Our brand sells remote control toys through high-street and online shops, and has them made under contract. Children of six and up want a humanoid robot that feels alive. It should walk with swinging legs and arms, glide forwards and backwards, turn on the spot, turn its head, play sounds, light up and shoot soft discs from its head. The arms can also be posed by hand. It is used on indoor floors, gets forced by hand and falls off tables. Our existing 2.4 GHz handset controls it. This is a low-priced toy, so unit cost weighs heavily, but the visible shell must look finished.

| Subject | Target or limit |
|---|---|
| Yearly volume | 60,000 |
| Height, width, depth | 430, 275, 210 mm at most, arms lowered, anywhere in the stride |
| Mass with cells | 1.3 kg at most |
| Supply | 6 V from AA cells (IEC R6, up to 14.5 × 50.5 mm), behind a tool-locked door |
| Mean power, play time | 4 W, 1.5 h |
| Glide speed | at least 0.1 m/s |
| Head turn | at least 150° in all |
| Discs | at least 8 loaded, one a second, 1.5 m range |
| Load in one hand | 20 g |
| Stability | stands on a 10° slope |
| Forced limb or head | 20 N at its end, along its travel, breaks nothing |
| Pull on trims and hands | 70 N |
| Fall | 850 mm onto a hard floor |
| Disc safety | must not fit a cylinder of 31.7 mm |
| Gaps at moving joints | closed to a 5 mm rod, or open to a 12 mm one |

**Design reasoning**

**Walking without balancing**

A robot that lifts a foot must first carry its weight over the other one. With legs 102 mm apart that is a 51 mm shift to each side, on a low-priced toy. So both feet stay on the floor and roll. Ratchet wheels would be the cheapest way, but they can't reverse or steer. I therefore drive the front wheel of each foot by its own motor. To walk, the controller drives the foot that swings forward and brakes the other. To glide it drives both, and to turn it runs them against each other. The heel wheels are bare and crowned, so they slide sideways in a turn.

The wheels stand 98 mm apart in each foot. A leg that swings 8° with a rigid ankle would lift one of them by 98 × sin 8° = 14 mm. A link 22 mm behind hip and ankle makes a parallelogram with the leg and keeps the sole level.

**One crank for legs and arms**

A motor in each hip would need position sensing to keep the legs opposed. One cross shaft with two cranks half a turn apart can't lose step. The throw is 5 mm and the crank lies 36 mm above the hips, so each leg swings asin(5/36) = 8° each way. Ankles 141 mm below the hips then give 4 × 141 × sin 8° = 78 mm a stride. Each crank pin works in the slot of a lever clamped in the leg. A pin on the shoulder hub runs in the same slot, so the arms swing with no motor of their own. A flat on one crank's sleeve lets a switch's plunger out once a turn, which tells the controller when the feet are side by side.

The gearbox gives 0.066 N m, so 0.066/0.005 = 13 N at the pins and 13 × 36 mm = 0.47 N m for both hips together. That is 3.4 N at the ankles, enough for feet that roll.

A child will force a leg. In mid-stride the last gear of this gearbox slips at 0.13 N m. At the ends of the swing the crank is on dead centre and slipping can't help: 20 N at the foot, which the link keeps level, gives 20 × 141/36 = 78 N at the pin. The lever is weakest beside its slot: one rail of 4.4 × 3 mm, loaded 7 mm above the slot's round end, sees at most 78 × 7/9.7 = 56 MPa. I make it in glass-filled nylon, for strength and stiffness in a thin blade.

The fall sizes the hip rod. I assume 50 g on one foot: 1.15 × 9.81 × 50 = 564 N, acting 15 mm outside the frame's tube. A 6 mm rod sees 564 × 15/21 = 400 MPa, which hardened steel takes. A 4 mm rod would see about 1,350 MPa and bend.

**Six motors, one gearbox**

All six motors are 6 V size 130 cans. Five drive the same gearbox: four stages of 10 to 33 teeth, module 0.5, 118.6 to 1. That makes 300,000 boxes a year from one set of tools. About 0.8 mN m × 118.6 × 0.7 gives the 0.066 N m, at 9,000/118.6 = 76 rpm. On a wheel of 15 mm radius this is 0.12 m/s and 4.4 N. Two wheels give 8.8 N, while a 10° slope asks for 2 N.

The motor bridges limit current to 1 A, which leaves 0.2 N m at stall. At the last gear that is 0.2/0.00825 = 24 N, so its face is 4.9 mm wide, against 2 mm in the early stages. Gears are acetal, and the three between motor and output turn on fixed 2 mm pins. Shafts run in greased moulded holes, for ball bearings would add cost without need at these speeds.

The neck adds a 12 to 60 pair and turns 85° each way. Sprung detents between neck gear and head click over when the head is forced. Each arm is pressed on a rubber washer by a coil spring: 5.4 N/mm × 3.3 mm = 18 N, and 18 × 0.8 × 11 mm = 0.16 N m. The 20 g at the claw's tip takes about 0.02 N m and the arm's own weight about 0.04.

**Discs in a head**

A spring plunger must be cocked against a high force for each shot. A spinning roller needs only that a disc be slid into it. The foam discs are 36 mm across, because anything under 31.7 mm would fit the test cylinder. Ten of 5 mm stand in a tube over a deck. A crank of 10.5 mm throw moves a flat pusher, which slides the lowest disc into a 34 mm gap between the driven roller and a free idler. The foam is squeezed by 2 mm. The roller's rim runs at 14 m/s, and the disc should leave with at least half of that. From 315 mm up it falls for 0.25 s, so without air drag it would land about 1.8 m away. The feeder's gearbox has the slipping gear too, so a jammed disc breaks no tooth.

**Shells, cells and leads**

At 60,000 a year, injection moulding in ABS suits every shell, with walls of about 1.8 mm to hold the mass down. Limbs, torso and head are split so that bores and openings lie along the pull or on the seam, and most tools need no slides. Silver and grey parts are sprayed; the black parts are left as moulded. Trims sit on glued pegs.

Four AA cells lie side by side in the back. Coil springs press each with 4 to 8 N over the range of cell lengths. The door has two captive screws. One board behind the chest window carries receiver, sound and motor bridges.

Leads run to keyed plugs. Each foot's pair enters the leg through a 5.6 × 7 mm window behind the hip. The head's bundle rises through a curved slot in the neck ring and has a slack loop for the full turn.

**Putting it together**

Gearboxes are closed first, then feet, legs, arms and head as units. The frame closes round the board and takes legs and arms. Frame and neck are laid into the torso's back, and all plugs are mated from the front before pelvis and chest close. For service, four screws in the back free the chest and expose the board.

**Against the brief**

- Size: met with the upper arms set 19 to 27° back, so that the hands hang low. It is 389 mm high, 245 wide and, at full stride, 142.5 + 2 × 19.6 = 182 deep.
- Mass: met on estimate, 1.15 kg.
- Supply and door: met. 4 × 1.5 = 6 V; each cell has 14.9 mm of width and 55.4 mm of length with its spring, and the screws need a tool.
- Mean power, play time: to be tested. 4 W × 1.5 h = 6 Wh is about all that four alkaline cells give at this drain. Two motors at their rated 0.5 A take 6 W, so the mean still has to be worked out.
- Glide speed: met with fresh cells, 0.12 m/s at the motors' rated load. At that load it falls below 0.1 by 5 V, early in the cells' life. A level floor asks for much less, so part-used cells are to be tested; if they are too slow, the motors need a faster winding.
- Head turn: met, 170°.
- Discs: ten, at about 1.3 a second with fresh cells, met; with part-used cells this too may need the faster winding; range to be tested.
- Hand load: to be tested. It asks about 0.06 N m of a clutch that should hold 0.16, but that rests on an assumed friction.
- Slope: missed facing uphill, where it rolls back; tipping to be tested. With the mass centre about 205 mm up and the heel axle 48 mm back I expect atan(48/205) = 13°, less a degree or two for the cells on the back and the play in the ankles. But at 10° the front wheels then carry only 11.3 × (48 × cos 10° − 205 × sin 10°)/98 = 1.3 N, too little to grip against 2 N, and the heel wheels roll freely. Before release each heel wheel needs a friction washer, its drag to be worked out against glide speed and play time.
- Forced limbs, fall: to be tested. Stopping at 50 g takes 850/50 = 17 mm of give, which the stiff legs lack, so the hip rod may see well over 400 MPa and must be made thicker if drop tests bend it.
- 70 N pull: to be tested. The glued caps and the small pressed hip caps are the doubtful ones, their grip to be worked out before release.
- Disc safety: met, 36 mm.
- Moving gaps: missed. Shin and ankle are round about the ankle pin, so that gap stays small. But the levers' slots under the chest open to almost 10 × 7 mm, the arms pass the chest about 6.5 mm away, and the jaw turns about 6 mm above it. A child's finger could be caught, so before it is sold a plate on each lever must cover its slot, with the chest's floor made level round it, and the inner faces of elbows and shoulder covers must stand 3 mm nearer the chest, which brings the arms' gap under 5 mm. The head must sit 7 mm higher on a taller neck ring, which opens the jaw's gap to about 13 mm and makes the robot 396 mm high. The model doesn't have these changes yet, nor the heel wheels' friction washers.
- Indoor floors: missed on carpet, where soles only 1.6 mm up will drag; they must sit higher.
- Handset, sound, light: a speaker and three lamps are drawn; the handset's protocol must be asked of the buyer.
- Cost: not costed.

Two trade-offs remain. The slipping gears drive one way only, which gait and feeder can live with. The ankle linkage has about 1° of play, an estimate that the first samples must confirm.

design.py (build123d, millimetres) builds the pieces and their assembly, and ends with product, the parts list, where each made piece names the folder of its shop programs. Part 1 of 4:

FILE: design.py
"""Remote-controlled toy robot that walks on wheeled feet, turns its head and shoots foam discs.

It faces -Y, so its own left is +X. Heights are above the floor, with the legs plumb.
A corner is (x, y) or (x, y, radius). A row of a skin is (z, y0, y1, width, fullness, lean).
"""

import functools
import math
from bisect import bisect
from itertools import accumulate

from build123d import *


# Mouldings
WALL = 1.8
RIB = 1.2
DRAFT = 1.5  # outer walls, degrees
CORE_DRAFT = 0.6  # ribs, bosses and bores
SEAM = 0.1  # between pieces that lie on each other
FAR = 90  # runs right through a half shell
PEG_D, PEG_HOLE = 3, 3.1  # a trim's peg, and the hole that it is solvent-glued in

# Thread-forming screws 2.6 x 8 and their bosses
SCREW_D, SCREW_L = 2.6, 8
PILOT_D, CLEAR_D = 2.05, 2.9
BOSS_D, WELL_D, WELL_OUT = 5.2, 5.6, 8.4
SCREW_SEAT = 1.8  # under the head
REGISTER = 0.8  # a boss enters the end of its well

# Steel shafts and their bores. A knurl stands 0.07 proud and is drawn plain, so it bites 0.2 in acetal and 0.16 in ABS
SHAFT_D, SHAFT_RUN, SHAFT_PRESS = 3, 3.15, 2.94
OUTPUT_D, OUTPUT_RUN, OUTPUT_PRESS = 3.5, 3.65, 3.44  # a gearbox's shaft; its end steps down, so that no knurl passes a bore that isn't its own
PIN_D, PIN_RUN, PIN_PRESS = 2, 2.1, 1.95
HIP_D, HIP_END_D, PIVOT_D = 6, 5, 4  # hip rod and its ends; link rod and ankle pins
CLOSE_FIT = 0.1  # play in the bores that keep the robot upright, and in the neck's
ABS_TIGHT = 0.02  # a knurl's seat in ABS is this much under the shaft
LEAD_IN = 0.3  # chamfer at a bore's mouth

# Gearbox, five alike: X runs from the motor to the output, Z along the shafts
MODULE, PINION_TEETH, WHEEL_TEETH, SHIFT, BACKLASH = 0.5, 10, 33, 0.35, 0.16
STAGE = WHEEL_TEETH / PINION_TEETH
GEAR_CENTRES = MODULE * (PINION_TEETH + WHEEL_TEETH) / 2
GEAR_AXES = [(0.6 * GEAR_CENTRES * k, 0.8 * GEAR_CENTRES * (k % 2)) for k in range(5)]  # motor, three pins, output
OUTPUT_X = GEAR_AXES[-1][0]
CASE = [(-10.5, -10.9, 4), (36.7, -10.9, 10.8), (36.7, 19.5, 4), (-10.5, 19.5, 4)]
CASE_WALL, CASE_H, GEARBOX_H = 1.5, 15.2, 17
CASE_SCREWS = [(-6.5, 15.5), (32.7, 15.5)]
WHEEL_FACE, PINION_FACE, FIRST_LEVEL, LEVEL_STEP, END_PLAY = 2, 2.7, 2.6, 2.5, 0.2
GEAR_LEVELS = [FIRST_LEVEL + LEVEL_STEP * k for k in range(4)]
PINION_Z = FIRST_LEVEL - 0.4
OUTPUT_FACE = CASE_H - END_PLAY - GEAR_LEVELS[-1]  # wide enough for a stalled motor
GEAR_PIN_L, GEAR_PIN_Z, GEAR_PIN_KNURLS = 16, 0.6, [(0.2, 1.8)]  # it stands on the floor of a blind seat
MOTOR_W, MOTOR_T, MOTOR_L = 20.1, 15.1, 25  # size 130 can, as FA-130
MOTOR_BOSS_D, MOTOR_BOSS_H, MOTOR_TAIL_D, MOTOR_TAIL_L = 6.15, 1.7, 10, 2.3
MOTOR_SHAFT_L, MOTOR_SHAFT_OUT = 38, 9.4  # in all, and before the can
BACKING_D, BACKING_BORE, BACKING_GAP = 6.4, 3.2, 0.2  # a tube behind the motor's tail clears the shaft's end
MOTOR_TAGS = [(MOTOR_T / 2 + 1.5, y, 1.5 - MOTOR_L) for y in (4, -4)]
MOTOR_GRIP, SLEEVE_L = 0.04, 8
MOTOR_RPM, GEARBOX_TORQUE, STALL_TORQUE = 9000, 0.066, 0.2  # under load; N m at 0.5 A, and at the bridges' limit of 1 A
# In the gait and feed gearboxes three spring arms on the hub click through notches in the last gear. The motor pulls the arms by the steep side
# of a notch; its other side is a ramp, so that a hub that is forced ahead of the motor clicks over too
SLIP_R, SLIP_WEB, SLIP_SWEEP, SLIP_LIFT, SLIP_FLANK, SLIP_RAMP = 5.9, 1.9, 55, 0.3, 75, 35
SLIP_ARM = (0.9, 0.95, 1.5)  # thickness at tip, middle and root
SLIP_ARMS, SLIP_NOTCHES, SLIP_TORQUE = 3, 6, 0.13

# Legs: x = 0 is the seam
LEG_X, HIP_Z, KNEE_Z, ANKLE_Z = 51, 175, 108, 34
LINK_Y = 22  # the link that keeps the sole level, behind hip and ankle
THIGH_TOP, THIGH_BAND = 185.5, 2.6
THIGH = ((116, -23.5, 29.5, 14.2, 0.86), (128, -23, 30.5, 16.4, 0.8), (145, -22, 31.5, 17.7, 0.74), (164, -19.5, 31.5, 16.3, 0.74),
         (THIGH_TOP, -15.5, 30.5, 11.9, 0.84))
SHIN = ((40, -13.5, 29, 14.5, 0.8), (52, -15.5, 29.5, 17.3, 0.8), (64, -16, 30, 18.5, 0.79), (80, -15.5, 30.5, 17.6, 0.78), (104, -15, 29.5, 16.5, 0.78))
KNEE_R, KNEE_W, KNEE_CAP_H = 19, 21, 5
KNEE_STRAP = [(-21, 122), (-23, 102, 20), (-19.5, 88.5, 2), (-6, 88.5), (-6, 122)]
BACK_STRAP = [(6, 96), (32, 96, 2), (33.5, 110, 30), (32.5, 123, 2), (6, 123)]  # the link passes the knee in it
STRAP_W = 7.6
# Guard and drum are round about the ankle pin, so that the gap to the foot stays too narrow for a finger
SHIN_ARCH, ARCH_H = [(13.4, 44), (13.1, 67, 15), (5.5, 77, 9), (0, 77.6)], 2.6  # raised on the shin
SHIN_GUARD = [(40.5, 0), (39.9, 4.6, 9), (36.3, 9.2, 9), (29, 11.6, 12), (0, 12.2)]  # radius, x
ANKLE_DRUM = [(36, 0), (35.5, 10, 6), (30.5, 15.6, 6), (20, 17, 30), (0, 17.2)]
ANKLE_CUT = [(-50, 55), (-13, 50, 3), (-7.5, 40, 3), (-7.5, 27.5, 6.5), (7.5, 27.5, 6.5), (7.5, 42, 3), (50, 42.5), (50, -10), (-50, -10)]
ANKLE_RIBS = [(-7.9, -5.9, 47), (-1.8, -0.6, 46.5), (5.9, 7.9, 56)]  # from y, to y, top
LEG_SCREWS = [(0, 160, 13.5), (-15, 135.5, 9.5), (-9.4, 82, 10.5), (-2, 48, 14.5)]  # y, z, pilot depth
HIP_BOSS_D, HIP_BOSS_X, HIP_CAP_X, HIP_CAP_D, HIP_CAP_H = 11, 15, 9, 8.6, 6.6
CAP_PEG = 10  # knee and ankle caps have two pegs, this far above and below the centre
THIGH_TRIM_Z, THIGH_TRIM_TOP, THIGH_TRIM_PEGS = 160.5, 170, (153, 166)
LEAD_WINDOW, LEAD_Y = (5.6, 7), 10.5  # the foot motor's plug, 4.5 x 5.8, passes behind the hip
LEVER_T, LEVER_W, LEVER_TOP, LEVER_SLOT = 3, 14, 231, (203, 226)  # the hip lever's slot takes the pins of gait crank and shoulder hub
CRANK_PIN_D, CRANK_PIN_CORE = 5, 1.8
LINK_W, LINK_WEB, LINK_FLANGE, LINK_HUB = 8, 2, 1.8, 6  # an H section, square overall

# Feet: the origin is on the floor under the ankle
ANKLE_H = 34.2
FOOT = ((1.6, -68, 63, 29, 0.9), (9, -71, 67.5, 34.8, 0.86), (21, -72.5, 70, 38.3, 0.8), (33, -71.5, 67, 37.2, 0.8), (41, -69.5, 55, 34.4, 0.81),
        (46.5, -64, 42, 32, 0.81), (53, -46, 27, 29.3, 0.78), (58.5, -30, 17, 26, 0.75), (62.5, -19, 9, 22, 0.72))
TOE_FACET = [(-80, -2), (-62.5, -2), (-73.8, 32), (-80, 32)]
FOOT_RIM = [(-80, 39.5), (-46, 42.6, 40), (-16, 54.5, 20), (12, 54, 20), (30, 36, 25), (60, 30, 20), (76, 30)]  # between base and upper, in side view
SHIN_OPENING = [(5, -37.5, 7), (12, -32.5, 12), (17.6, -25.5, 10), (19.6, -8, 20), (19.6, 22, 12), (14, 36.2, 8)]
ANKLE_CAP_R, ANKLE_SEAT, ANKLE_CAP_H = 16.6, 30, 12.5
WHEEL_R, TYRE_T, TYRE_W, TYRE_SEAT, WHEEL_HUB = 15, 1.6, 4.5, 9.8, 4.7
TYRE_KEYS, TYRE_KEY_R = 8, 11.4  # holes that the tyre is moulded through
FRONT_AXLE, REAR_AXLE, AXLE_L, AXLE_KNURLS = -50, 48, 50, [(5.3, 9.6), (22, 28)]
AXLE = [(OUTPUT_D, AXLE_L / 2 - WHEEL_HUB), (SHAFT_D, AXLE_L)]  # diameter, and where it ends
FOOT_GEARBOX_X = -5  # the motor's face
FOOT_SCREWS = [(-2, 10.5, 19), (-28, 39.3, 19), (24, 22, 19)]  # y, z, pilot depth
UPPER_SCREWS, LUG_L = [(-46, 48.2, 37), (44.5, 39.8, 26.5)], 8.5  # y, z and the foot of the lug's rib
RIM_BEAD = 5  # high, round the upper
FOOT_SEAM = (0.6, 0.3)  # width and depth of the line down upper and instep
TOE_WELL = (26.5, -59.5, 11.5)  # blind, for the wheel lies behind it
FOOT_STUDS = [(-28, 20.5), (-38, 19), (-48, 17.2), (-58, 14.8)]
INSTEP, INSTEP_TOP = [(7, -49, 12), (14.6, -41, 12), (15.4, -32.4, 1)], [(-54, 59.4), (-28, 66.6)]  # plan and side view
INSTEP_PEGS = [(7.5, -39.5), (-7.5, -39.5)]
ANKLE_PIN_L, ANKLE_PIN_END, ANKLE_PIN_KNURLS = 58, 28.5, [(0.4, 3.5)]  # it goes in from the inner side, onto a floor
PIN_SLOT = 0.2  # each way, for the scatter between the foot's halves

# Arms: the origin is on the shoulder axis and x = 0 is the seam; the upper arm hangs plumb
ARM_X, SHOULDER_Z = 90, 241
UPPER_ARM, FOREARM, ELBOW_BEND = 42, 55, 62
ARM_FACE = 24  # the inner face, which bears on the hub's friction washer
SHOULDER_OUTER = [(20, 0), (19.5, 20, 2), (17, 22.5), (16.5, 25, 1.5), (11, 28.5, 12), (0, 30)]  # radius, x
SHOULDER_INNER = [(22.5, 0), (22, 19.5, 1), (21, 20), (20.8, ARM_FACE, 0.6), (0, ARM_FACE)]
COVER_OUTER = [(0, -10), (15, -6, 18), (32.5, 23), (32.5, 40)]  # the studded cover's edge in front view
COVER_INNER = [(0, -10), (13, -6, 16), (21, 12), (21, 40)]
# Radius of each step, rise of its tip, and its part of the cover's width outside and inside; in one with the arm
COVER_STEPS = [(24, 0, 1, 1), (25.2, 3.5, 0.78, 0.94), (26.5, 7, 0.6, 0.79)]
STUDS, STUD_PITCH = 5, 33
UPPER_ARM_ROWS = ((-46, -14, 14, 15.5, 0.72), (-30, -14.5, 14.5, 15.5, 0.7), (-10, -16, 16, 17, 0.7))
ELBOW_R, ELBOW_W = 16.5, 17.5
FOREARM_ROWS = ((-FOREARM, -13.5, 13.5, 15, 0.72), (-50, -15, 15, 17, 0.8), (-32, -15.5, 15.5, 17.4, 0.84), (-12, -15, 15, 16.8, 0.8),
                (-2, -13.5, 13.5, 15.8, 0.74))
PANEL_RIBS, CUFF, CUFF_H = [(12, -19.1), (13.9, -16.6)], (-52.3, -47), 0.9  # crests (x, y) on the cannon arm; band on the claw arm
WRIST_W, WRIST_T, WRIST_FLANGE = 12, 3, 17  # the tab that holds a hand
CANNON_R, CANNON_L, BARREL_D, BARREL_R, BARREL_L = 14.6, 28, 11.2, 7.2, 16
BARRELS, FLUTES, FLUTE_D = (-90, 30, 150), (-75, -25, 25, 75), 1.8  # angles
CLAW_R, CLAW_H, CLAW_HOLE, CLAW_GAP, CLAW_TURN = 18, 20, 16.5, 8, 30
CLAW_STEM, CLAW_FLANGE, CLAW_NECK, CORD = 9, 13.5, 3.55, 2  # an O-ring 9 x 2 under the flange, squeezed 15 %, holds the wrist
FRICTION_D, FRICTION_BORE, FRICTION_T = 27, 17, 1  # rubber washer between hub and arm
ARM_SET = {1: (-133, 163), -1: (-157, 141)}

# Torso: y = 0 is the seam. Rows are (z, -half width, half width, depth, fullness, rise toward the face)
CHEST = ((203, -57.5, 57.5, 45, 0.64, 0.37), (208, -61.5, 61.5, 48.5, 0.64, 0.33), (232, -62.5, 62.5, 50.5, 0.64, 0.16), (256, -62.5, 62.5, 50, 0.64, 0.02),
         (262.5, -59.5, 59.5, 48.5, 0.62, 0), (267, -52, 52, 46, 0.6, -0.01), (271.5, -43.5, 43.5, 43, 0.56, 0))
BACK = ((203, -57.5, 57.5, 41, 0.84, 0), (208, -61.5, 61.5, 43.5, 0.84, 0), (232, -62.5, 62.5, 44, 0.84, 0), (256, -62.5, 62.5, 44, 0.84, 0),
        (262.5, -59.5, 59.5, 43.8, 0.78, -0.015), (267, -52, 52, 43.5, 0.68, -0.025), (271.5, -43.5, 43.5, 43, 0.58, 0))
WINDOW = [(0, 227), (22, 225.3, 90), (52.5, 215.8, 3), (55.3, 238, 60), (52.5, 259.3, 3), (22, 258.2, 90), (0, 258)]
WINDOW_DEPTH, WINDOW_PEG, WINDOW_HOLE = 4.6, (47.5, 241), 3.3
WINDOW_FINS = [((12, 246), (44, 253)), ((17, 243.5), (42, 248)), ((17, 239.5), (42, 233)), ((12, 237), (44, 226.5))]
CHEST_LAMP_Z, LED_D = 246, 5
COLLAR_R, COLLAR_X, HUB_R, HUB_RIM_X = 19.8, 65.6, 14, 55.5
TORSO_SCREWS = [(47, -14, 251.5, 10), (43.2, -18, 229, 13)]  # x, y, z, pilot depth; each also clamps an ear
EAR_T = 2
NECK_R, NECK_TOP, NECK_FLOOR = 39.5, 277, 257
PELVIS = ((156, -27, 27, 24, 0.8, 0.05), (160, -31, 31, 28, 0.8, 0.04), (180, -33.8, 33.8, 34, 0.78, 0.1), (194, -39.5, 39.5, 38, 0.74, 0.24),
          (206.5, -44.8, 44.8, 41, 0.7, 0.38))
# The back of the pelvis
SEAT = ((156, -27, 27, 24, 0.86, 0.05), (160, -31, 31, 28, 0.9, 0.04), (180, -33.8, 33.8, 34, 0.9, 0.03), (194, -39.5, 39.5, 39, 0.86, 0.03),
        (206.5, -44.8, 44.8, 40.2, 0.84, 0.03))
PELVIS_SCREW = (24.3, -3, 163)
NOZZLE = [(0, 0), (7.1, 0), (6.5, 30.5, 1.2), (4.6, 30.5), (4.4, 29), (3.6, 29), (3.4, 31.5, 0.6), (1.9, 31.5), (1.8, 29.5), (0, 29.5)]  # over each screw
PELVIS_STUDS = [(20.5, 185.5, 2), (0, 207.5, 3.4)]  # x, z, radius
PELVIS_VENT, PELVIS_RIBS = (23, 197), 9
BADGE = [(0, 160.6, 40), (13.8, 162.3, 7), (11.8, 176, 18), (0, 188.6, 7)]
BADGE_ARCS = [(180, 12, 35), (180, 16, 50)]  # over the badge: height of the centre, radius, angle at which they begin
BADGE_Y, BADGE_PEGS = -37.5, [(0, 169.5), (0, 178)]
SWITCH_Z, SWITCH_Y, SWITCH_BODY, SWITCH_KNOB, SWITCH_THROW = 166, 26, (12, 6, 6), 3, 3

# Battery box for four IEC R6 cells
CELL_D, CELL_L, CELL_PITCH, CELL_Y, CELL_Z = 14.3, 50.3, 14.9, 53, 234
CELL_X, CELL_WAYS = [CELL_PITCH * (k - 1.5) for k in range(4)], (1, -1, 1, -1)  # plus up or down
BOX_W, BOX_H, BOX_FLOOR, BOX_TOP = 37, 28, 44, 62.4  # half width and half height inside; y of floor and door
DOOR_SCREWS, DOOR_BOSS_D, DOOR_NOTCH = [(33.3, CELL_Z), (-33.3, CELL_Z)], 7, (14, 3.5)
DOOR_SCREW_D, DOOR_SCREW_L, WAIST_D, WAIST_L = 2.5, 10, 1.8, 6.2  # DIN 7964 M2.5 x 10; a clip on its waist keeps it in the door
DOOR_CLIP, INSERT_D, INSERT_L = (4.5, 1.9, 0.5), 3.5, 4  # DIN 6799 size 1.9; brass insert, drawn at its hole's size without the knurl
INSERT_Y = BOX_TOP - WAIST_L + 0.2
CONTACT_T, CONTACT_W, CONTACT_R, CONTACT_PEG, CONTACT_H, CONTACT_BEND = 0.25, 6, 0.8, 19.5, 12.5, 90
CONTACT_FACE = BOX_H - 0.05 - CONTACT_T  # each tab stands against the bay's wall
SHOULDER_H, SHOULDER_GAP = 0.5, 6.4  # two ribs before each plus tab let the cell's pip through, but not its flat end
CELL_SPRING_D, CELL_SPRING_WIRE, CELL_SPRING_FREE, CELL_SPRING_COILS = 5.8, 0.6, 7.5, 3  # 4 N on the shortest cell (49.2), 8 on the longest (50.5)
CELL_SPRING_L = 2 * CONTACT_FACE - CELL_L
CONTACT_FOOT, CONTACT_TAG, CONTACT_HOLE, LEAD_OFFSET, STAKE_D, STAKE_H = 3, 7.5, 2, 5.5, 3, 1

# Frame and gait
CRANK_Z, CRANK_THROW, CRANK_X, HUB_CRANK = 211, 5, 49, 19
CRANK_HUB = (8.4, 7.2, 7.4, 24.7)  # diameter and end of its collar, and of the sleeve that runs in the frame
CRANK_FLOOR, CRANK_HEX, CRANK_HEX_L = 1.5, 3, 12  # a hexagon on each end of the shaft keys the cranks half a turn apart
HOME_X, HOME_Z, HOME_BODY, HOME_FLAT = 26.2, 204.8, (4.4, 7, 5), 0.6  # a flat on the right crank's sleeve works a switch when the feet are level
HOME_TAGS = [(-4, y, -3.8) for y in (2, -2)]
HOME_R = CRANK_HUB[2] / 2 - (CRANK_X - CRANK_HUB[1] - HOME_X) * math.tan(math.radians(CORE_DRAFT))
FRAME = [(-13, 168.2, 4), (26.3, 168.2, 7), (28.5, 202, 8), (12, 208, 5), (12.3, 230, 3), (5.6, 236, 3), (5.6, 247, 5), (-18, 247), (-18, 196, 8)]
FRAME_X, FRAME_T = 22, 2
FRAME_SCREWS = [(-6.5, 184.5), (-11, 229), (7, 225.5)]
GAIT_WAY = (0, -0.8, 0.6)  # from the gait motor to the crank
HIP_TUBE_X = LEG_X - HIP_BOSS_X - 0.2
HIP_ROD = [(HIP_END_D, 4.3), (HIP_D, 123.7), (HIP_END_D, 128)]
HIP_ROD_KNURLS = [(0.5, 3.5), (28.5, 31.5), (96.5, 99.5), (124.5, 127.5)]  # caps and frames
LINK_ROD_L, LINK_ROD_KNURLS = 115, [(22, 25), (90, 93)]
CRANK_SHAFT_L, CRANK_SHAFT_KNURLS = 2 * (CRANK_X - CRANK_FLOOR), [(64.7, 67.3)]
CLUTCH_PIN_L, CLUTCH_GROOVE, CLUTCH_HEAD, CLUTCH_KNURL = 40, 28, (3.1, 1.2), (-1.8, -0.2)
CLUTCH_TAIL_D, CLUTCH_STEP = 2.85, 26.5  # the pin is thinner from before its groove
HUB_NOTCH = 38  # each way in the shoulder hub's flange, for the driver of the arm's top screw
CLIP_D, CLIP_T, WASHER_T = 2.3, 0.6, 0.5
SPRING_D, SPRING_WIRE, SPRING_L, SPRING_FREE, SPRING_COILS = 5.8, 0.8, 10, 13.3, 6
BOARD_W, BOARD_H, BOARD_T, BOARD_R, BOARD_Y, BOARD_Z = 78, 38, 1.6, 2, -20, 234  # its parts face the chest
BOARD_TAB, BOARD_HOOK = (42.8, 3, 0.8), 1.2  # width, height and radius of the tab between the frames; their hooks overlap its edges
PLUG_PITCH, PLUG_H, POWER_PITCH, POWER_MOUTH = 2, 8, 3.96, (15, 5)  # JST PH; JST VH, lying down
BOARD_LEADS = {"gait home": (-32, -13), "right wheel": (-22.5, -13), "gait": (-14.5, -13), "battery": (0, -10), "neck": (14.5, -13),
               "left wheel": (22.5, -13), "launch roller": (30, -13), "feed": (34, -13),
               "speaker": (-34, 15), "right eye": (18, 15), "left eye": (22, 15), "chest lamp": (31.5, 15)}  # the middle of each pair of pins

# Neck
NECK_MODULE, NECK_TEETH, NECK_PINION, NECK_FACE = 0.8, 60, 12, 4
NECK_CENTRES = NECK_MODULE * (NECK_TEETH + NECK_PINION) / 2
NECK_DRIVE = (-OUTPUT_X / 2, math.sqrt(NECK_CENTRES**2 - OUTPUT_X**2 / 4))
NECK_GEAR_Z, NECK_CLUTCH_Z, NECK_TURN, NECK_LUG_R, NECK_LEADS_R = 262, 270, 85, 34.5, 29.5
NECK_LUG_W, NECK_LUG_T, NECK_GUARD_R = 8, 3.6, 25.7
NECK_SHAFT, NECK_SHAFT_KNURLS = [(OUTPUT_D, 20.1), (SHAFT_D, 28)], [(11.4, 15.7), (24.5, 27.7)]
JAW_SLOT = (16, 6)  # the head's plugs, 11.8 x 4.5 at most, pass one after the other
DETENTS, DETENT_R = 6, 6.5

# Head: the seam is level
HEAD_SEAM, CHEEK_Z, JAW_TOP, JAW_Z = 322, 309, 296, 277.4
SKULL = ((HEAD_SEAM, -55, 68, 79.3, 0.74), (334, -52.5, 64, 77, 0.73), (345, -45, 55, 71.5, 0.72), (354.5, -32.5, 42, 63, 0.7), (360, -18, 29, 51.5, 0.7))
CHEEK = ((JAW_TOP, -48.5, 63, 56.5, 0.7), (CHEEK_Z, -54, 67, 78.4, 0.74), SKULL[0])
SNOUT_W, SNOUT_Y, BROW_Z = 31.5, -63, 332.3
MOUTH_W, MOUTH_Z = 46.6, 315.2
CHIN = [(-40, 312), (-62.3, 312), (-61.5, 298, 22), (-54, 286.5, 2), (-40, 286.5)]  # side view
CHIN_W = 18  # moulded in one with the cheeks
JAW_PLAN = [(29.5, -49, 2), (55.6, -17, 10), (55.6, 36, 10), (36, 62.5, 10)]
JAW_FOOT = [(26, -40, 12), (43.5, -13, 10), (43.5, 34, 10), (27, 57, 10)]
SCOOP_AT, SCOOP_R = (56.5, -31, 268.5), 24  # a ball hollows each side
EYE_TURN, EYE_X, EYE_LAMP_Z = 33, 22.5, 330  # the lens faces this far outward; x and outline are seen that way
EYE = [(-21.2, 315.5, 1.5), (22.6, 316.3, 5.5), (23, 322), (22.6, 347.5, 11), (7, 351.8, 20), (-10, 350.2, 14), (-20.7, 337, 18), (-21.5, 322)]
EYE_HOOD, FACET_PITCH, FACET_W = (3, 0.6), 4, 3.1
EYE_WALL, EYE_SILL = 41, 55  # the reflector walls behind a lens, above and below the seam
VISOR_W, VISOR_TOP = 31.3, 377.3
VISOR = [(-29, 340), (-27, 364), (-22, VISOR_TOP, 1), (29, 368.5, 4), (33, 356), (33.5, 340)]  # side view
VISOR_CHEEK = [(-31.5, 340), (-31, 358.5, 1), (-22.8, VISOR_TOP - 0.8, 1), (-4, 373, 2), (2, 358), (2.5, 340)]
PANEL = [(26, -57.3, 2), (31.3, -28), (31.3, -15)]
PANEL_SLOPE = [(-70, 333), (-57.3, 335.5), (-28.5, 364), (-10, 364), (-10, 380), (-70, 380)]
PANEL_BEAD = (2.5, 1)  # width and height
CRESCENT = [(-1, 22.3, 24, 22.3), (0.7, 24.1, 23.8, 22.2), (4.6, 36, 14, 13)]
SHIELD = [(5, 36.3, 21, 17.8), (6.6, 36.6, 19.8, 16.6), (8, 37, 14.4, 11.5), (8.7, 37, 6.2, 5)]  # height over the slope, place along it, half axes
SHIELD_WAIST = 0.35  # it is widest this part of its half length above the middle
BEAD_AT, BEAD_R, BEAD_SEAT = (0, -31, 377.6), 5.6, [(-40, 368.1), (-20, 380.9), (-20, 360), (-40, 360)]
MAGAZINE_Y, COLLAR_D, COLLAR_TOP, CAP_D, CAP_SEAT, CAP_LIP, CAP_TOP = 3, 51, 382, 42.5, 39.4, 386.6, 388.8
CAP_CATCH_Z, CAP_BARB, TONGUE_W, TONGUE_T, PANEL_WALL = 372.2, 0.5, 8, 1.15, 1.6  # the cap snaps under the collar's sleeve
EAR_STEPS, EAR_X, EAR_Y = [(13.2, 4), (10.3, 6), (7.4, 8)], 34, -2  # radius and half thickness
HEAD_SCREWS, HEAD_JOINT = [(62, 2, 18), (59, 33, 12)], 332  # x, y, pilot depth
JAW_SCREWS = [(47.5, 20), (-47.5, 20), (14, -40)]
PANEL_SCREWS = [(25.5, 21), (-25.5, 21)]

# Launcher
DISC_D, DISC_HOLE, DISC_T, DISCS = 36, 12, 5, 10
DECK_Z, GATE = MOUTH_Z, 6.3
DECK = [(25, -60.5, 1), (25, -47), (50, -31, 6), (54, 18, 5), (40, 26), (40, 57, 8)]
DECK_SCREWS = [(48, 6), (-48, 6), (31.5, -36.5)]
MAGAZINE_SCREWS = [(25, 9), (-25, 9), (23.2, -41)]
NIP, NIP_Y, IDLER_R, ROLLER_Z, IDLER_PIN_Z = 34, -21, 9, 3.4, -4.2  # heights over the deck
ROLLER_AT, IDLER_AT = (-NIP / 2 - WHEEL_R, NIP_Y), (NIP / 2 + IDLER_R, NIP_Y)
FEED_Y, FEED_THROW, PUSHER_W, PUSHER_T = 36, 10.5, 28, 4.2
PUSHER_BACK = 1  # the pusher draws back this far behind the magazine's bore, so that the next disc drops flat
FEED_BOX_Z, FEED_PIN_D, FEED_HOLE = 311, 4, 26  # the crank turns in a hole in the deck
FEED_SHAFT, FEED_SHAFT_KNURLS = [(OUTPUT_D, 18.3), (SHAFT_D, 22)], [(3.3, 5.9), (18.9, 21.7)]
TUBE_BORE, TUBE_TOP, TUBE_WALL, TUBE_WAIST = 37.5, 368.5, 1.75, 345
SPEAKER_AT, SPEAKER_D, SPEAKER_H = (0, 37), 29, 5

CRANK_TURN = 20
ARM_TURN = {1: 19, -1: 27}  # each arm on its clutch, backward
WRIST_TURN = 35


# ---------------------------------------------------------------- modelling aids

X, Y, Z = Vector(1, 0, 0), Vector(0, 1, 0), Vector(0, 0, 1)
SIDE, FRONT = Plane.YZ, Plane.XZ  # levels run along +X and along -Y
CUT, KEEP = Mode.SUBTRACT, Mode.INTERSECT


def tan(degrees):
    return math.tan(math.radians(degrees))


def polar(r, degrees):
    return r * math.cos(math.radians(degrees)), r * math.sin(math.radians(degrees))


def both(half):
    """The corners of a symmetric outline from those of its +x half, listed upward."""
    return [*half, *((-c[0], *c[1:]) for c in reversed(half) if c[0])]


def oblong(x0, x1, y0, y1, r=0):
    return [(x0, y0, r), (x1, y0, r), (x1, y1, r), (x0, y1, r)]


def outline(corners, inset=0.0):
    """A face with rounded corners, set in all round by inset."""
    points = [Vector(*c[:2]) for c in corners]
    hand = math.copysign(1, sum(a.cross(b).Z for a, b in zip(points, points[1:] + points[:1])))
    turns = []
    for k, (corner, here) in enumerate(zip(corners, points)):
        come, go = (here - points[k - 1]).normalized(), (points[(k + 1) % len(points)] - here).normalized()
        here += Z.cross(come + go) * (hand * inset / (1 + come.dot(go)))
        bend = math.atan2(come.cross(go).Z, come.dot(go))
        r = max(corner[2] - inset * hand * math.copysign(1, bend), 0.3) if corner[2:] and corner[2] else 0
        reach, sag = r * math.tan(abs(bend) / 2), r / math.cos(bend / 2) - r
        turns.append((here - come * reach, here + (go - come).normalized() * sag, here + go * reach) if r else (here,))
    edges = []
    for turn, following in zip(turns, turns[1:] + turns[:1]):
        edges += [Edge.make_three_point_arc(*turn)] if turn[1:] else []
        edges.append(Edge.make_line(turn[-1], following[0]))
    return Face(Wire(edges))


def stack(levels, plane=Plane.XY):
    """A ruled loft through (level, corners, inset)."""
    with BuildPart() as p:
        loft([plane.offset(level) * outline(corners, inset) for level, corners, inset in levels], ruled=True)
    return p.solid()


def slab(corners, start, end, plane=Plane.XY, draft=CORE_DRAFT, inset=0.0):
    """An outline extruded from one level to another; it narrows by the draft."""
    if draft:
        return stack([(start, corners, inset), (end, corners, inset + abs(end - start) * tan(draft))], plane)
    with BuildPart() as p:
        extrude(plane.offset(start) * outline(corners, inset), end - start, dir=plane.z_dir)
    return p.solid()


def rod(at, way, d, length, draft=CORE_DRAFT):
    """A round post or bore of diameter d at its start; it narrows by the draft."""
    plane = Plane(origin=at, z_dir=way)
    return Solid.make_cone(d / 2, d / 2 - length * tan(draft), length, plane) if draft else Solid.make_cylinder(d / 2, length, plane)


def turned(profile, at=(0, 0, 0), way=Z):
    """A body of revolution from corners (radius, height)."""
    with BuildPart() as p:
        revolve(FRONT * outline(profile), Axis.Z)
    return Plane(origin=at, z_dir=way) * p.solid()


def egg(at, a, b, way=Z):
    """A spheroid with the half length a along way and the radius b."""
    arc = Edge.make_ellipse(a, b, start_angle=0, end_angle=180)
    with BuildPart() as p:
        revolve(Face(Wire([arc, Edge.make_line(arc @ 1, arc @ 0)])), Axis.X)
    return Plane(origin=at, x_dir=way, z_dir=Y if abs(Vector(way).Y) < 0.9 else Z) * p.solid()


def arc_slot(r, width, start, end, low, high, plane=Plane.XY):
    """A curved slot with round ends, between two angles."""
    with BuildPart() as p:
        with BuildSketch(plane.offset(low)):
            SlotArc(Edge.make_circle(r, start_angle=start, end_angle=end), width)
        extrude(amount=high - low)
    return p.solid()


def faired(rows, steps=240):
    """Close rows on smooth curves that pass through the given ones and never overshoot them."""
    spans = [math.hypot(b[0] - a[0], max(abs(v - u) for u, v in zip(a[1:4], b[1:4]))) for a, b in zip(rows, rows[1:])]
    rates = [[(v - u) / h for u, v in zip(a, b)] for a, b, h in zip(rows, rows[1:], spans)]
    slopes = [rates[0], *([2 * p * q / (p + q) if p * q > 0 else 0 for p, q in zip(a, b)] for a, b in zip(rates, rates[1:])), rates[-1]]
    marks, out = [0, *accumulate(spans)], []
    for i in range(steps + 1):
        s = marks[-1] * i / steps
        k = min(bisect(marks, s), len(spans)) - 1
        t, h = (s - marks[k]) / spans[k], spans[k]
        out.append([(1 + 2 * t) * (1 - t) ** 2 * a + t * (1 - t) ** 2 * h * p + t * t * (3 - 2 * t) * b + t * t * (t - 1) * h * q for a, b, p,
                    q in zip(rows[k], rows[k + 1], slopes[k], slopes[k + 1])])
    return out


def section(z, y0, y1, width, full, lean, whole, kink):
    """One section of a skin, on the +x side or whole. Fullness 0.55 is an ellipse and 0.9 nearly square."""
    mid, edge = (y0 + y1) / 2, full * width * tan(kink)
    front = [(0, y0), (full * width, y0 + edge), (width, mid + full * (y0 - mid)), (width, mid)]
    back = [(width, mid), (width, mid + full * (y1 - mid)), (full * width, y1 - edge), (0, y1)]
    curves = [front, back] + [[(-x, y) for x, y in reversed(c)] for c in (back, front)] * whole
    edges = [Edge.make_bezier(*((x, y, z + lean * abs(x)) for x, y in c)) for c in curves]
    return Wire(edges if whole else [*edges, Edge.make_line((0, y1, z), (0, y0, z))])


@functools.cache
def skin(rows, wall=0.0, whole=False, ends=(1, 1), kink=2, count=11):
    """A sculpted body lofted along Z, or the room that is left inside it by a wall.
    ends: 1 closes the bottom or top with a wall, 0 leaves it open. A half has draft away from x = 0."""
    rows = [(*r, 0)[:6] for r in rows]
    for k, way in ((0, 1), (-1, -1)):
        if not whole and not rows[k][5]:
            rows[k] = (*rows[k][:5], way * tan(DRAFT))
    fine = faired(rows)
    heights, sections = [r[0] for r in fine], []
    low, high = heights[0] + wall * ends[0], heights[-1] - wall * ends[1]
    place = lambda z, k: k + (z - heights[k]) / (heights[k + 1] - heights[k])
    first, last = (place(z, min(max(bisect(heights, z) - 1, 0), len(fine) - 2)) for z in (low, high))
    for i in range(count):
        s = first + (last - first) * i / (count - 1)
        k = min(max(int(s), 0), len(fine) - 2)
        a, b = fine[k], fine[k + 1]
        row = [u + (v - u) * (s - k) for u, v in zip(a, b)]
        for n, way in ((1, 1), (2, -1), (3, -1)):
            row[n] += way * wall * min(math.hypot(1, (b[n] - a[n]) / (b[0] - a[0])), 3.5)
        sections.append(section(*row, whole, kink))
    return Solid.make_loft(sections)


def well(at, way, draft=CORE_DRAFT):
    """The tube round a screw that is driven along way into a boss whose top is at."""
    return rod(Vector(at) + way * REGISTER, -way, WELL_OUT, FAR, -draft)


def well_holes(at, way, draft=CORE_DRAFT):
    at = Vector(at)
    return [rod(at - way * SCREW_SEAT, -way, WELL_D, FAR, -draft), rod(at - way * 3, way, CLEAR_D, 4, 0), rod(at, way, BOSS_D + 0.2, 2, 0)]


def boss(at, way, length=FAR):
    return rod(at, way, BOSS_D, length, -CORE_DRAFT)


def pilot(at, way, depth):
    return rod(at, way, PILOT_D, depth, 0.55)


def bore(at, way, d, length, land=2.5):
    """A bearing bore: a straight land at its start, then opening by the draft."""
    return turned([(0, 0), (d / 2, 0), (d / 2, land), (d / 2 + (length - land) * tan(CORE_DRAFT), length), (0, length)], at, way)


def lead_in(at, way, d):
    """The chamfer at the mouth of a bore that runs along way."""
    return turned([(0, 0), (d / 2 + LEAD_IN, 0), (d / 2 - LEAD_IN, 2 * LEAD_IN), (0, 2 * LEAD_IN)], at, way)


def flipped(piece):
    """The other hand of a piece."""
    with BuildPart() as p:
        add(piece)
        mirror(about=Plane.YZ, mode=Mode.REPLACE)
    return p.part


# ---------------------------------------------------------------- gearbox


def teeth(count, module, shift, addendum=1.0):
    """An involute gear's face, 20 degrees, with a tooth on +X."""
    pitch = module * count / 2
    base, root, tip = pitch * math.cos(math.radians(20)), pitch + module * (shift - 1.25), pitch + module * (shift + addendum)
    involute = lambda r: math.tan(a := math.acos(min(base / r, 1))) - a
    half = lambda r: math.degrees((math.pi / 2 + 2 * shift * tan(20) - BACKLASH / 2) / count + involute(pitch) - involute(r))
    foot, step, edges = max(base, root), 360 / count, []
    flank = [foot, (foot + tip) / 2, tip]
    for k in range(count):
        at = lambda r, side: polar(r, k * step + side * half(r))
        edges += [Edge.make_three_point_arc(*(at(r, -1) for r in flank)), Edge.make_line(at(tip, -1), at(tip, 1)),
                  Edge.make_three_point_arc(*(at(r, 1) for r in flank[::-1]))]
        edges += [Edge.make_line(at(root, side), at(foot, side)) for side in (-1, 1) if foot > root]
        edges.append(Edge.make_line(at(root, 1), polar(root, (k + 1) * step - half(root))))
    return Face(Wire(edges))


def meshed(angle, count, other, toward):
    """The turn of a gear with other teeth that lies toward a gear of count teeth, turned by angle."""
    return toward + 180 + 180 / other - (angle - toward) * count / other


def motor_body(start, end, grow=0.0, draft=0):
    """The section of a size 130 motor: a round with two flats."""
    with BuildPart() as p:
        add(rod((0, 0, start), Z * (end - start), MOTOR_W + 2 * grow, abs(end - start), draft))
        add(slab(oblong(-MOTOR_T / 2 - grow, MOTOR_T / 2 + grow, -MOTOR_W, MOTOR_W), start, end, draft=draft), mode=KEEP)
    return p.solid()


def motor_sleeve(top):
    """Two jaws that hang from a plate and grip the motor's flats and shoulders."""
    with BuildPart() as p:
        add(motor_body(top, top - SLEEVE_L, CASE_WALL, CORE_DRAFT))
        add([motor_body(top, top - SLEEVE_L, -MOTOR_GRIP / 2), motor_body(top - 2.8, top - SLEEVE_L, 0.05, -CORE_DRAFT)], mode=CUT)
        add(slab(oblong(-6, 6, -MOTOR_W, MOTOR_W), top, top - SLEEVE_L, draft=-CORE_DRAFT), mode=CUT)
    return p.part


def make_motor():
    with BuildPart() as p:
        add(motor_body(0, -MOTOR_L))
        add([rod((0, 0, 0), Z, MOTOR_BOSS_D, MOTOR_BOSS_H, 0), rod((0, 0, -MOTOR_L), -Z, MOTOR_TAIL_D, MOTOR_TAIL_L, 0)])
        add([slab(oblong(x - 3, x + 0.5, y - 0.9, y + 0.9), z - 0.15, z + 0.15, draft=0) for x, y, z in MOTOR_TAGS])
        add(rod((0, 0, MOTOR_BOSS_H), -Z, PIN_D + 0.06, FAR, 0), mode=CUT)
    return p.part


def make_motor_shaft():
    with BuildPart() as p:
        add(rod((0, 0, MOTOR_SHAFT_OUT), -Z, PIN_D, MOTOR_SHAFT_L, 0))
    return p.part


def half_post(k):
    """Holds gear k at its level; it is cut away where the wheel before it turns."""
    at, before = Vector(GEAR_AXES[k]), Vector(GEAR_AXES[k - 1])
    top = GEAR_LEVELS[k - 1] - END_PLAY
    with BuildPart() as p:
        add(rod((at.X, at.Y, top), -Z, 6.4 if k == 4 else 4.8, top - 1, -CORE_DRAFT))
        add(slab(oblong(0, 8, -4, 4), top, 1, Plane(origin=at, x_dir=at - before, z_dir=Z), -CORE_DRAFT), mode=KEEP)
    return p.solid()


def make_gearbox_case():
    with BuildPart() as p:
        add(slab(CASE, CASE_H, 0))
        with BuildPart(mode=CUT):
            add(slab(CASE, CASE_H, CASE_WALL, inset=CASE_WALL))
            add([rod((*at, CASE_H), -Z, BOSS_D + 0.6, CASE_H, -CORE_DRAFT) for at in CASE_SCREWS], mode=CUT)
            add([rod((*at, FIRST_LEVEL - END_PLAY), -Z, 6.6, 2, 0) for at in GEAR_AXES[1:]] + [half_post(k) for k in (2, 3, 4)], mode=CUT)
        add(motor_sleeve(0))
        add([rod((0, 0, 0), Z, MOTOR_BOSS_D + SEAM, 3, 0), lead_in((0, 0, 0), Z, MOTOR_BOSS_D + SEAM), bore((*GEAR_AXES[4], 0), Z, OUTPUT_RUN, CASE_H, 3)],
            mode=CUT)
        add([bore((*at, GEAR_PIN_Z), Z, PIN_D - ABS_TIGHT, CASE_H, 2.4) for at in GEAR_AXES[1:4]], mode=CUT)
        add([lead_in((*at, level - END_PLAY), -Z, d) for at, level, d in zip(GEAR_AXES[1:], GEAR_LEVELS, (PIN_D, PIN_RUN, PIN_RUN, OUTPUT_RUN))], mode=CUT)
        add([pilot((*at, z), way, CASE_H / 2) for at in CASE_SCREWS for z, way in ((0, Z), (CASE_H, -Z))], mode=CUT)
    return p.part


def make_gearbox_lid():
    tops = [level + WHEEL_FACE + PINION_FACE + END_PLAY for level in GEAR_LEVELS[:2]]
    with BuildPart() as p:
        add(slab(CASE, CASE_H, GEARBOX_H))
        with BuildPart():  # lip that enters the case
            add(slab(CASE, CASE_H, CASE_H - 1.2, inset=CASE_WALL + SEAM))
            add(slab(CASE, CASE_H, CASE_H - 1.2, draft=0, inset=CASE_WALL + SEAM + RIB), mode=CUT)
            add([rod((*at, CASE_H), -Z, d, 2, 0) for at, d in [(GEAR_AXES[4], 23), *((at, BOSS_D + 1.4) for at in CASE_SCREWS)]], mode=CUT)
        add([rod((*at, z), Z, 4.6, CASE_H - z, -CORE_DRAFT) for at, z in zip(GEAR_AXES[1:], tops)])
        add([bore((*at, GEARBOX_H), -Z, PIN_RUN, CASE_H) for at in GEAR_AXES[1:4]], mode=CUT)
        add([rod((*at, GEARBOX_H), -Z, d, 4, 0) for at, d in [(GEAR_AXES[4], OUTPUT_RUN), *((at, CLEAR_D) for at in CASE_SCREWS)]], mode=CUT)
        add([lead_in((*at, z), Z, d) for at, z, d in zip(GEAR_AXES[1:], (*tops, CASE_H, CASE_H), (*[PIN_RUN + 0.15] * 2, PIN_RUN, OUTPUT_RUN))], mode=CUT)
    return p.part


def make_motor_pinion():
    """Its blind bore stops on the shaft's end."""
    depth = MOTOR_SHAFT_OUT - PINION_Z
    with BuildPart() as p:
        extrude(teeth(PINION_TEETH, MODULE, SHIFT, 0.85), 2 * WHEEL_FACE, dir=Z)
        add(rod((0, 0, 2 * WHEEL_FACE), Z, 4, depth + 1 - 2 * WHEEL_FACE))
        add([rod((0, 0, 0), Z, PIN_PRESS, depth, 0), lead_in((0, 0, 0), Z, PIN_PRESS)], mode=CUT)
    return p.part


def compound_gear(height):
    """A wheel with its pinion; it turns on a fixed pin."""
    with BuildPart() as p:
        extrude(teeth(WHEEL_TEETH, MODULE, -SHIFT), WHEEL_FACE, dir=Z)
        extrude(teeth(PINION_TEETH, MODULE, SHIFT, 0.85), height, dir=Z)
        add([rod((0, 0, 0), Z, PIN_RUN, FAR, 0), lead_in((0, 0, 0), Z, PIN_RUN)], mode=CUT)
    return p.part


def make_compound_gear():
    return compound_gear(WHEEL_FACE + PINION_FACE)


def make_third_gear():
    return compound_gear(LEVEL_STEP + OUTPUT_FACE)


def make_output_gear():
    with BuildPart() as p:
        extrude(teeth(WHEEL_TEETH, MODULE, -SHIFT), OUTPUT_FACE, dir=Z)
        add([turned(oblong(3.7, 5.8, WHEEL_FACE, OUTPUT_FACE)), rod((0, 0, 0), Z, OUTPUT_PRESS, FAR, 0), lead_in((0, 0, 0), Z, OUTPUT_PRESS)], mode=CUT)
    return p.part


def slip_teeth(count, grow=0.0, ahead=SLIP_FLANK):
    """The teeth on the slip hub's arms, or their notches in the gear."""
    root, tip, land = SLIP_R - 0.4, SLIP_R + SLIP_LIFT + grow, 0.5 + grow
    foot = lambda flank: land + (tip - root) / tan(flank)
    tooth = slab([(root, -foot(SLIP_FLANK)), (tip, -land), (tip, land), (root, foot(ahead))], SLIP_WEB + SEAM * (not grow), OUTPUT_FACE, draft=0)
    return [Rot(0, 0, 360 * k / count) * tooth for k in range(count)]


def make_slip_gear():
    """It runs free on the shaft."""
    with BuildPart() as p:
        extrude(teeth(WHEEL_TEETH, MODULE, -SHIFT), OUTPUT_FACE, dir=Z)
        add([rod((0, 0, SLIP_WEB), Z, 2 * SLIP_R, OUTPUT_FACE, 0), *slip_teeth(SLIP_NOTCHES, 0.04, SLIP_RAMP), rod((0, 0, 0), Z, OUTPUT_RUN, FAR, 0),
             lead_in((0, 0, SLIP_WEB), -Z, OUTPUT_RUN)], mode=CUT)
    return p.part


def make_slip_hub():
    """It lies in the slip gear, whose underside is z = 0."""
    hub, outside, tip, root = 3.2, SLIP_R - 0.2, 12, -92
    inside = [polar(outside - t, angle) for t, angle in zip(SLIP_ARM, (tip, (tip - SLIP_SWEEP) / 2, -SLIP_SWEEP))]
    with BuildSketch() as arm:
        with BuildLine():
            CenterArc((0, 0), outside, root, tip - root)
            Line(polar(outside, tip), inside[0])
            ThreePointArc(*inside)
            TangentArc(polar(hub, -SLIP_SWEEP), inside[-1], tangent=polar(1, -SLIP_SWEEP - 90))  # the round end of the slit
            Polyline(polar(hub, -SLIP_SWEEP), polar(2.5, -SLIP_SWEEP), polar(2.5, root - 8), polar(outside, root))
        make_face()
    with BuildPart() as p:
        with BuildSketch(Plane.XY.offset(SLIP_WEB + SEAM)):
            Circle(hub)
            with PolarLocations(0, SLIP_ARMS):
                add(arm.sketch)
        extrude(amount=OUTPUT_FACE - SLIP_WEB - SEAM)
        add(slip_teeth(SLIP_ARMS))
        add([rod((0, 0, 0), Z, OUTPUT_PRESS, FAR, 0), lead_in((0, 0, SLIP_WEB + SEAM), Z, OUTPUT_PRESS)], mode=CUT)
    return p.part


def shaft_profile(steps):
    """Corners (radius, z) of a shaft from steps of (diameter, end). Its ends are chamfered, and each shoulder has a cone on its thinner side."""
    (first, _), (last, length) = steps[0], steps[-1]
    corners = [(0, 0), (0.4 * first, 0), (first / 2, first / 10)]
    for (d, end), (following, _) in zip(steps, steps[1:]):
        drop = (d - following) / 2
        corners += [(d / 2, end + min(drop, 0)), (following / 2, end + max(drop, 0))]
    return [*corners, (last / 2, length - last / 10), (0.4 * last, length), (0, length)]


def shaft(*steps):
    """It stands on z = 0; its knurls are measured from there."""
    with BuildPart() as p:
        add(turned(shaft_profile(steps)))
    return p.part


def make_gear_pin():
    return shaft((PIN_D, GEAR_PIN_L))


# ---------------------------------------------------------------- legs


def ankle_round(profile, wall):
    return turned([(0, 0), *((r and r - wall, x and x - wall, *(c - wall for c in rest)) for r, x, *rest in profile)], (0, 0, ANKLE_Z), X)


def leg_skin(wall=0.0):
    knee = turned([(0, 0), (KNEE_R - wall, 0), (KNEE_R - 0.5 - wall, KNEE_W - wall, 0.8), (0, KNEE_W - wall)], (0, 0, KNEE_Z), X)
    straps = [stack([(0, side, wall), (STRAP_W - 0.8 - wall, side, wall + 0.3), (STRAP_W - wall, side, wall + 1.1)], SIDE) for side in (KNEE_STRAP, BACK_STRAP)]
    with BuildPart() as p:
        add(skin(tuple((z, y0 - ARCH_H, *rest) for z, y0, *rest in SHIN), wall))
        add(slab(both(SHIN_ARCH), 0, 30, FRONT, 0, wall), mode=KEEP)
        add(ankle_round(SHIN_GUARD, wall))
        add(slab(oblong(-FAR, -4, ANKLE_Z + 8, KNEE_Z), 0, FAR, SIDE, 0), mode=KEEP)
        add([ankle_round(ANKLE_DRUM, wall), skin(SHIN, wall), skin(THIGH, wall), knee, *straps])
        if wall < 1:
            with BuildPart():  # band round the top
                add(skin(THIGH, wall - 0.5))
                add(slab(oblong(-FAR, FAR, THIGH_TOP - THIGH_BAND + wall, THIGH_TOP + 0.2 - wall), 0, FAR, SIDE), mode=KEEP)
    return p.solid()

def leg_half(inner):
    """The +x half of a leg. The screws go in from the inner side."""
    hip, ankle = Vector(0, 0, HIP_Z), Vector(0, 0, ANKLE_Z)
    lever, hip_land = X * (LEVER_T / 2 + SEAM), HIP_BOSS_X if inner else HIP_CAP_X
    pegs = [Vector(KNEE_W, 0, KNEE_Z + s * CAP_PEG) for s in (1, -1)]
    joints = [Vector(REGISTER if inner else -REGISTER, y, z) for y, z, _ in LEG_SCREWS]
    joints[0] = Vector(lever.X, *LEG_SCREWS[0][:2])  # this screw also passes through the hip lever
    with BuildPart() as p:
        add(leg_skin())
        if inner:
            add(turned([(0, 8), (HIP_BOSS_D / 2, 8), (HIP_BOSS_D / 2 - 0.2, HIP_BOSS_X, 2), (0, HIP_BOSS_X)], hip, X))
        with BuildPart(mode=CUT):
            add(leg_skin(WALL))
            add([rod(hip + lever, X, HIP_D + 3.4, FAR, -CORE_DRAFT), rod(ankle + X * 8, X, PIVOT_D + 3.4, FAR, -CORE_DRAFT),
                 *(rod(at - X * 4.5, X, 5.6, 5, -CORE_DRAFT) for at in pegs)], mode=CUT)
            add([well(at + X * REGISTER * (at is joints[0]), -X) for at in joints] if inner else [boss(Vector(max(at.X, 0), at.Y, at.Z), X) for at in joints],
                mode=CUT)
            add([slab(oblong(y0, y1, ANKLE_Z - 6, top), 9.5, FAR, SIDE, -0.5) for y0, y1, top in ANKLE_RIBS], mode=CUT)
            if not inner:
                add(rod(hip + X * (HIP_CAP_X - WALL), X, HIP_CAP_D + 3.4, FAR, -CORE_DRAFT), mode=CUT)
        if inner:
            add([h for at in joints[1:] for h in well_holes(at, -X)] + well_holes(joints[0] + X * REGISTER, -X), mode=CUT)
            add([slab(oblong(y - w / 2, y + w / 2, HIP_Z - h / 2, HIP_Z + h / 2, r), 0, 20, SIDE, inset=-0.2)
                 for y, (w, h), r in ((LINK_Y, (PIVOT_D + 0.8, PIVOT_D + 7), 2.2), (LEAD_Y, LEAD_WINDOW, 0.6))], mode=CUT)
        else:
            add([rod(at + X * REGISTER, -X, BOSS_D, REGISTER, 0) for at in joints[1:]] + [rod(joints[0], -X, BOSS_D, 2 * lever.X + REGISTER, DRAFT)])
            add([pilot(Vector(min(at.X, -lever.X - REGISTER) if at is joints[0] else at.X, at.Y, at.Z), X, depth + REGISTER) for at,
                 (_, _, depth) in zip(joints, LEG_SCREWS)], mode=CUT)
            add(rod(hip + X * HIP_CAP_X, X, HIP_CAP_D + 0.4, 9, -DRAFT), mode=CUT)
        for at, land, d in ((hip, hip_land, HIP_D), (ankle, ANKLE_DRUM[-1][1], PIVOT_D)):
            add([bore(at + X * land, -X, d + CLOSE_FIT, land, 3.5), lead_in(at + X * land, -X, d + CLOSE_FIT)], mode=CUT)
        add([bore(at, -X, PEG_HOLE, 5) for at in pegs], mode=CUT)
        add([rod((0, -10, z), -Y, PEG_HOLE, 15, 0) for z in THIGH_TRIM_PEGS], mode=CUT)
        add(slab(oblong(-LEVER_W / 2 - SEAM, LEVER_W / 2 + SEAM, THIGH_TOP - 4, THIGH_TOP + 1), 0, lever.X, SIDE, 0), mode=CUT)
        add(slab(ANKLE_CUT, 0, 25, SIDE), mode=CUT)
    return p.part


def make_left_leg_outer():
    return leg_half(False)


def make_left_leg_inner():
    return flipped(leg_half(True))


def make_right_leg_outer():
    return flipped(leg_half(False))


def make_right_leg_inner():
    return leg_half(True)


def make_hip_lever():
    with BuildPart() as p:
        add(slab(oblong(-LEVER_W / 2, LEVER_W / 2, LEG_SCREWS[0][1] - 6, LEVER_TOP, 5), -LEVER_T / 2, LEVER_T / 2, SIDE, 0))
        for side in (1, -1):  # flange on top of the thigh
            add(slab(oblong(-12, 13, THIGH_TOP + 0.3, THIGH_TOP + 3.6, 0.8), 0, side * 10.5, SIDE, DRAFT))
        with BuildSketch(SIDE):
            with Locations((0, sum(LEVER_SLOT) / 2)):
                SlotCenterToCenter(LEVER_SLOT[1] - LEVER_SLOT[0] - 2, CRANK_PIN_D + 0.2, rotation=90)
            with Locations((0, HIP_Z)):
                Circle((HIP_D + CLOSE_FIT) / 2)
            with Locations(LEG_SCREWS[0][:2]):
                Circle((BOSS_D + SEAM) / 2)
        extrude(amount=LEVER_T, both=True, mode=CUT)
    return p.part


def make_leg_link():
    half = LINK_W / 2
    with BuildPart() as p:
        add(slab(oblong(-half + LINK_FLANGE, half - LINK_FLANGE, ANKLE_Z, HIP_Z), -LINK_WEB / 2, LINK_WEB / 2, SIDE, 0))
        add([slab(oblong(s * half, s * (half - LINK_FLANGE), ANKLE_Z, HIP_Z), 0, side * half, SIDE) for s in (1, -1) for side in (1, -1)])
        for z in (ANKLE_Z, HIP_Z):
            add([rod((0, 0, z), X * side, LINK_W + 0.3, LINK_HUB) for side in (1, -1)])
            for side in (1, -1):
                add([bore((0, 0, z), X * side, PIVOT_D + CLOSE_FIT, LINK_HUB, 2), lead_in((side * LINK_HUB, 0, z), -X * side, PIVOT_D + CLOSE_FIT)], mode=CUT)
    return p.part


def round_cap(r, height):
    """A dished cap with a rolled rim and two pegs; it stands on z = 0."""
    with BuildPart() as p:
        add(turned([(0, height - 0.6), (r - 5.2, height - 1), (r - 4.4, height, 0.5), (r - 2.6, height, 1.2), (r - 2.2, height - 1.8),
                    (r - 0.2, height - 2.3, 1.2), (r, 0), (r - 1.6, 0),
                    (r - 1.8, height - 3.7), (r - 5, height - 2.7), (0, height - 2.3)]))
        for y in (CAP_PEG, -CAP_PEG):
            add([rod((0, y, 0), Z, PEG_D + 0.8, height - 2, -CORE_DRAFT),
                 turned([(0, 0), (PEG_D / 2, 0), (PEG_D / 2, -2.8), (PEG_D / 2 - 0.4, -3.5), (0, -3.5)], (0, y, 0))])
    return p.part


def make_knee_cap():
    return round_cap(KNEE_R - 0.8, KNEE_CAP_H)


def make_hip_cap():
    """The floor of its bore stops on the rod's end, which leaves the leg its side play."""
    depth, r = HIP_ROD[-1][1] / 2 - LEG_X - HIP_CAP_X - 0.2, HIP_CAP_D / 2
    with BuildPart() as p:
        add(turned([(0, 0), (r, 0), (r - 0.1, HIP_CAP_H - 0.5, 2.4), (0, HIP_CAP_H)]))
        add([bore((0, 0, depth), -Z, HIP_END_D - ABS_TIGHT, depth, 3.3), lead_in((0, 0, 0), Z, HIP_END_D)], mode=CUT)
    return p.part


def make_thigh_trim():
    front, slope = -20.3, Vector(0, 0.14, 1).normalized()
    with BuildPart() as p:
        add(egg((0, front + 2.2, THIGH_TRIM_Z), 18.5, 7.2, slope))
        add(slab([(-30, THIGH_TRIM_TOP - 0.5), (-10, THIGH_TRIM_TOP + 0.5), (-10, 190), (-30, 190)], -10, 10, SIDE, 0), mode=CUT)
        add(egg((0, front + 2.4, THIGH_TRIM_TOP), 4.8, 4.1))
        add(skin(THIGH, -0.05, True, kink=0), mode=CUT)
        add([rod((0, front - 1.8, z), Y, PEG_D, 5) for z in THIGH_TRIM_PEGS])
    return p.part


# ---------------------------------------------------------------- feet


def foot_skin(wall=0.0, whole=False):
    with BuildPart() as p:
        add(skin(FOOT, wall, whole, kink=1.5, count=15))
        if not whole:
            add(slab([(y + wall, z) for y, z in TOE_FACET], 0, 40, SIDE, -1), mode=CUT)
    return p.solid()


def above_rim(lift=0.0, reach=80):
    """All that lies above the rim of the foot's base; the rim falls a little to each side, for draft."""
    rim = [(y, z + lift, *r) for y, z, *r in FOOT_RIM]
    corners = [(-reach - 1, rim[0][1]), *rim, (reach, rim[-1][1]), (reach, reach), (-reach - 1, reach)]
    with BuildPart() as p:
        add([slab(corners, 0, side * reach, SIDE, -CORE_DRAFT) for side in (1, -1)])
    return p.solid()


def wheel_slots():
    return [slab(oblong(y - 11.5, y + 11.5, 0, 9.5), 0, 4.2, SIDE, DRAFT) for y in (FRONT_AXLE, REAR_AXLE)]
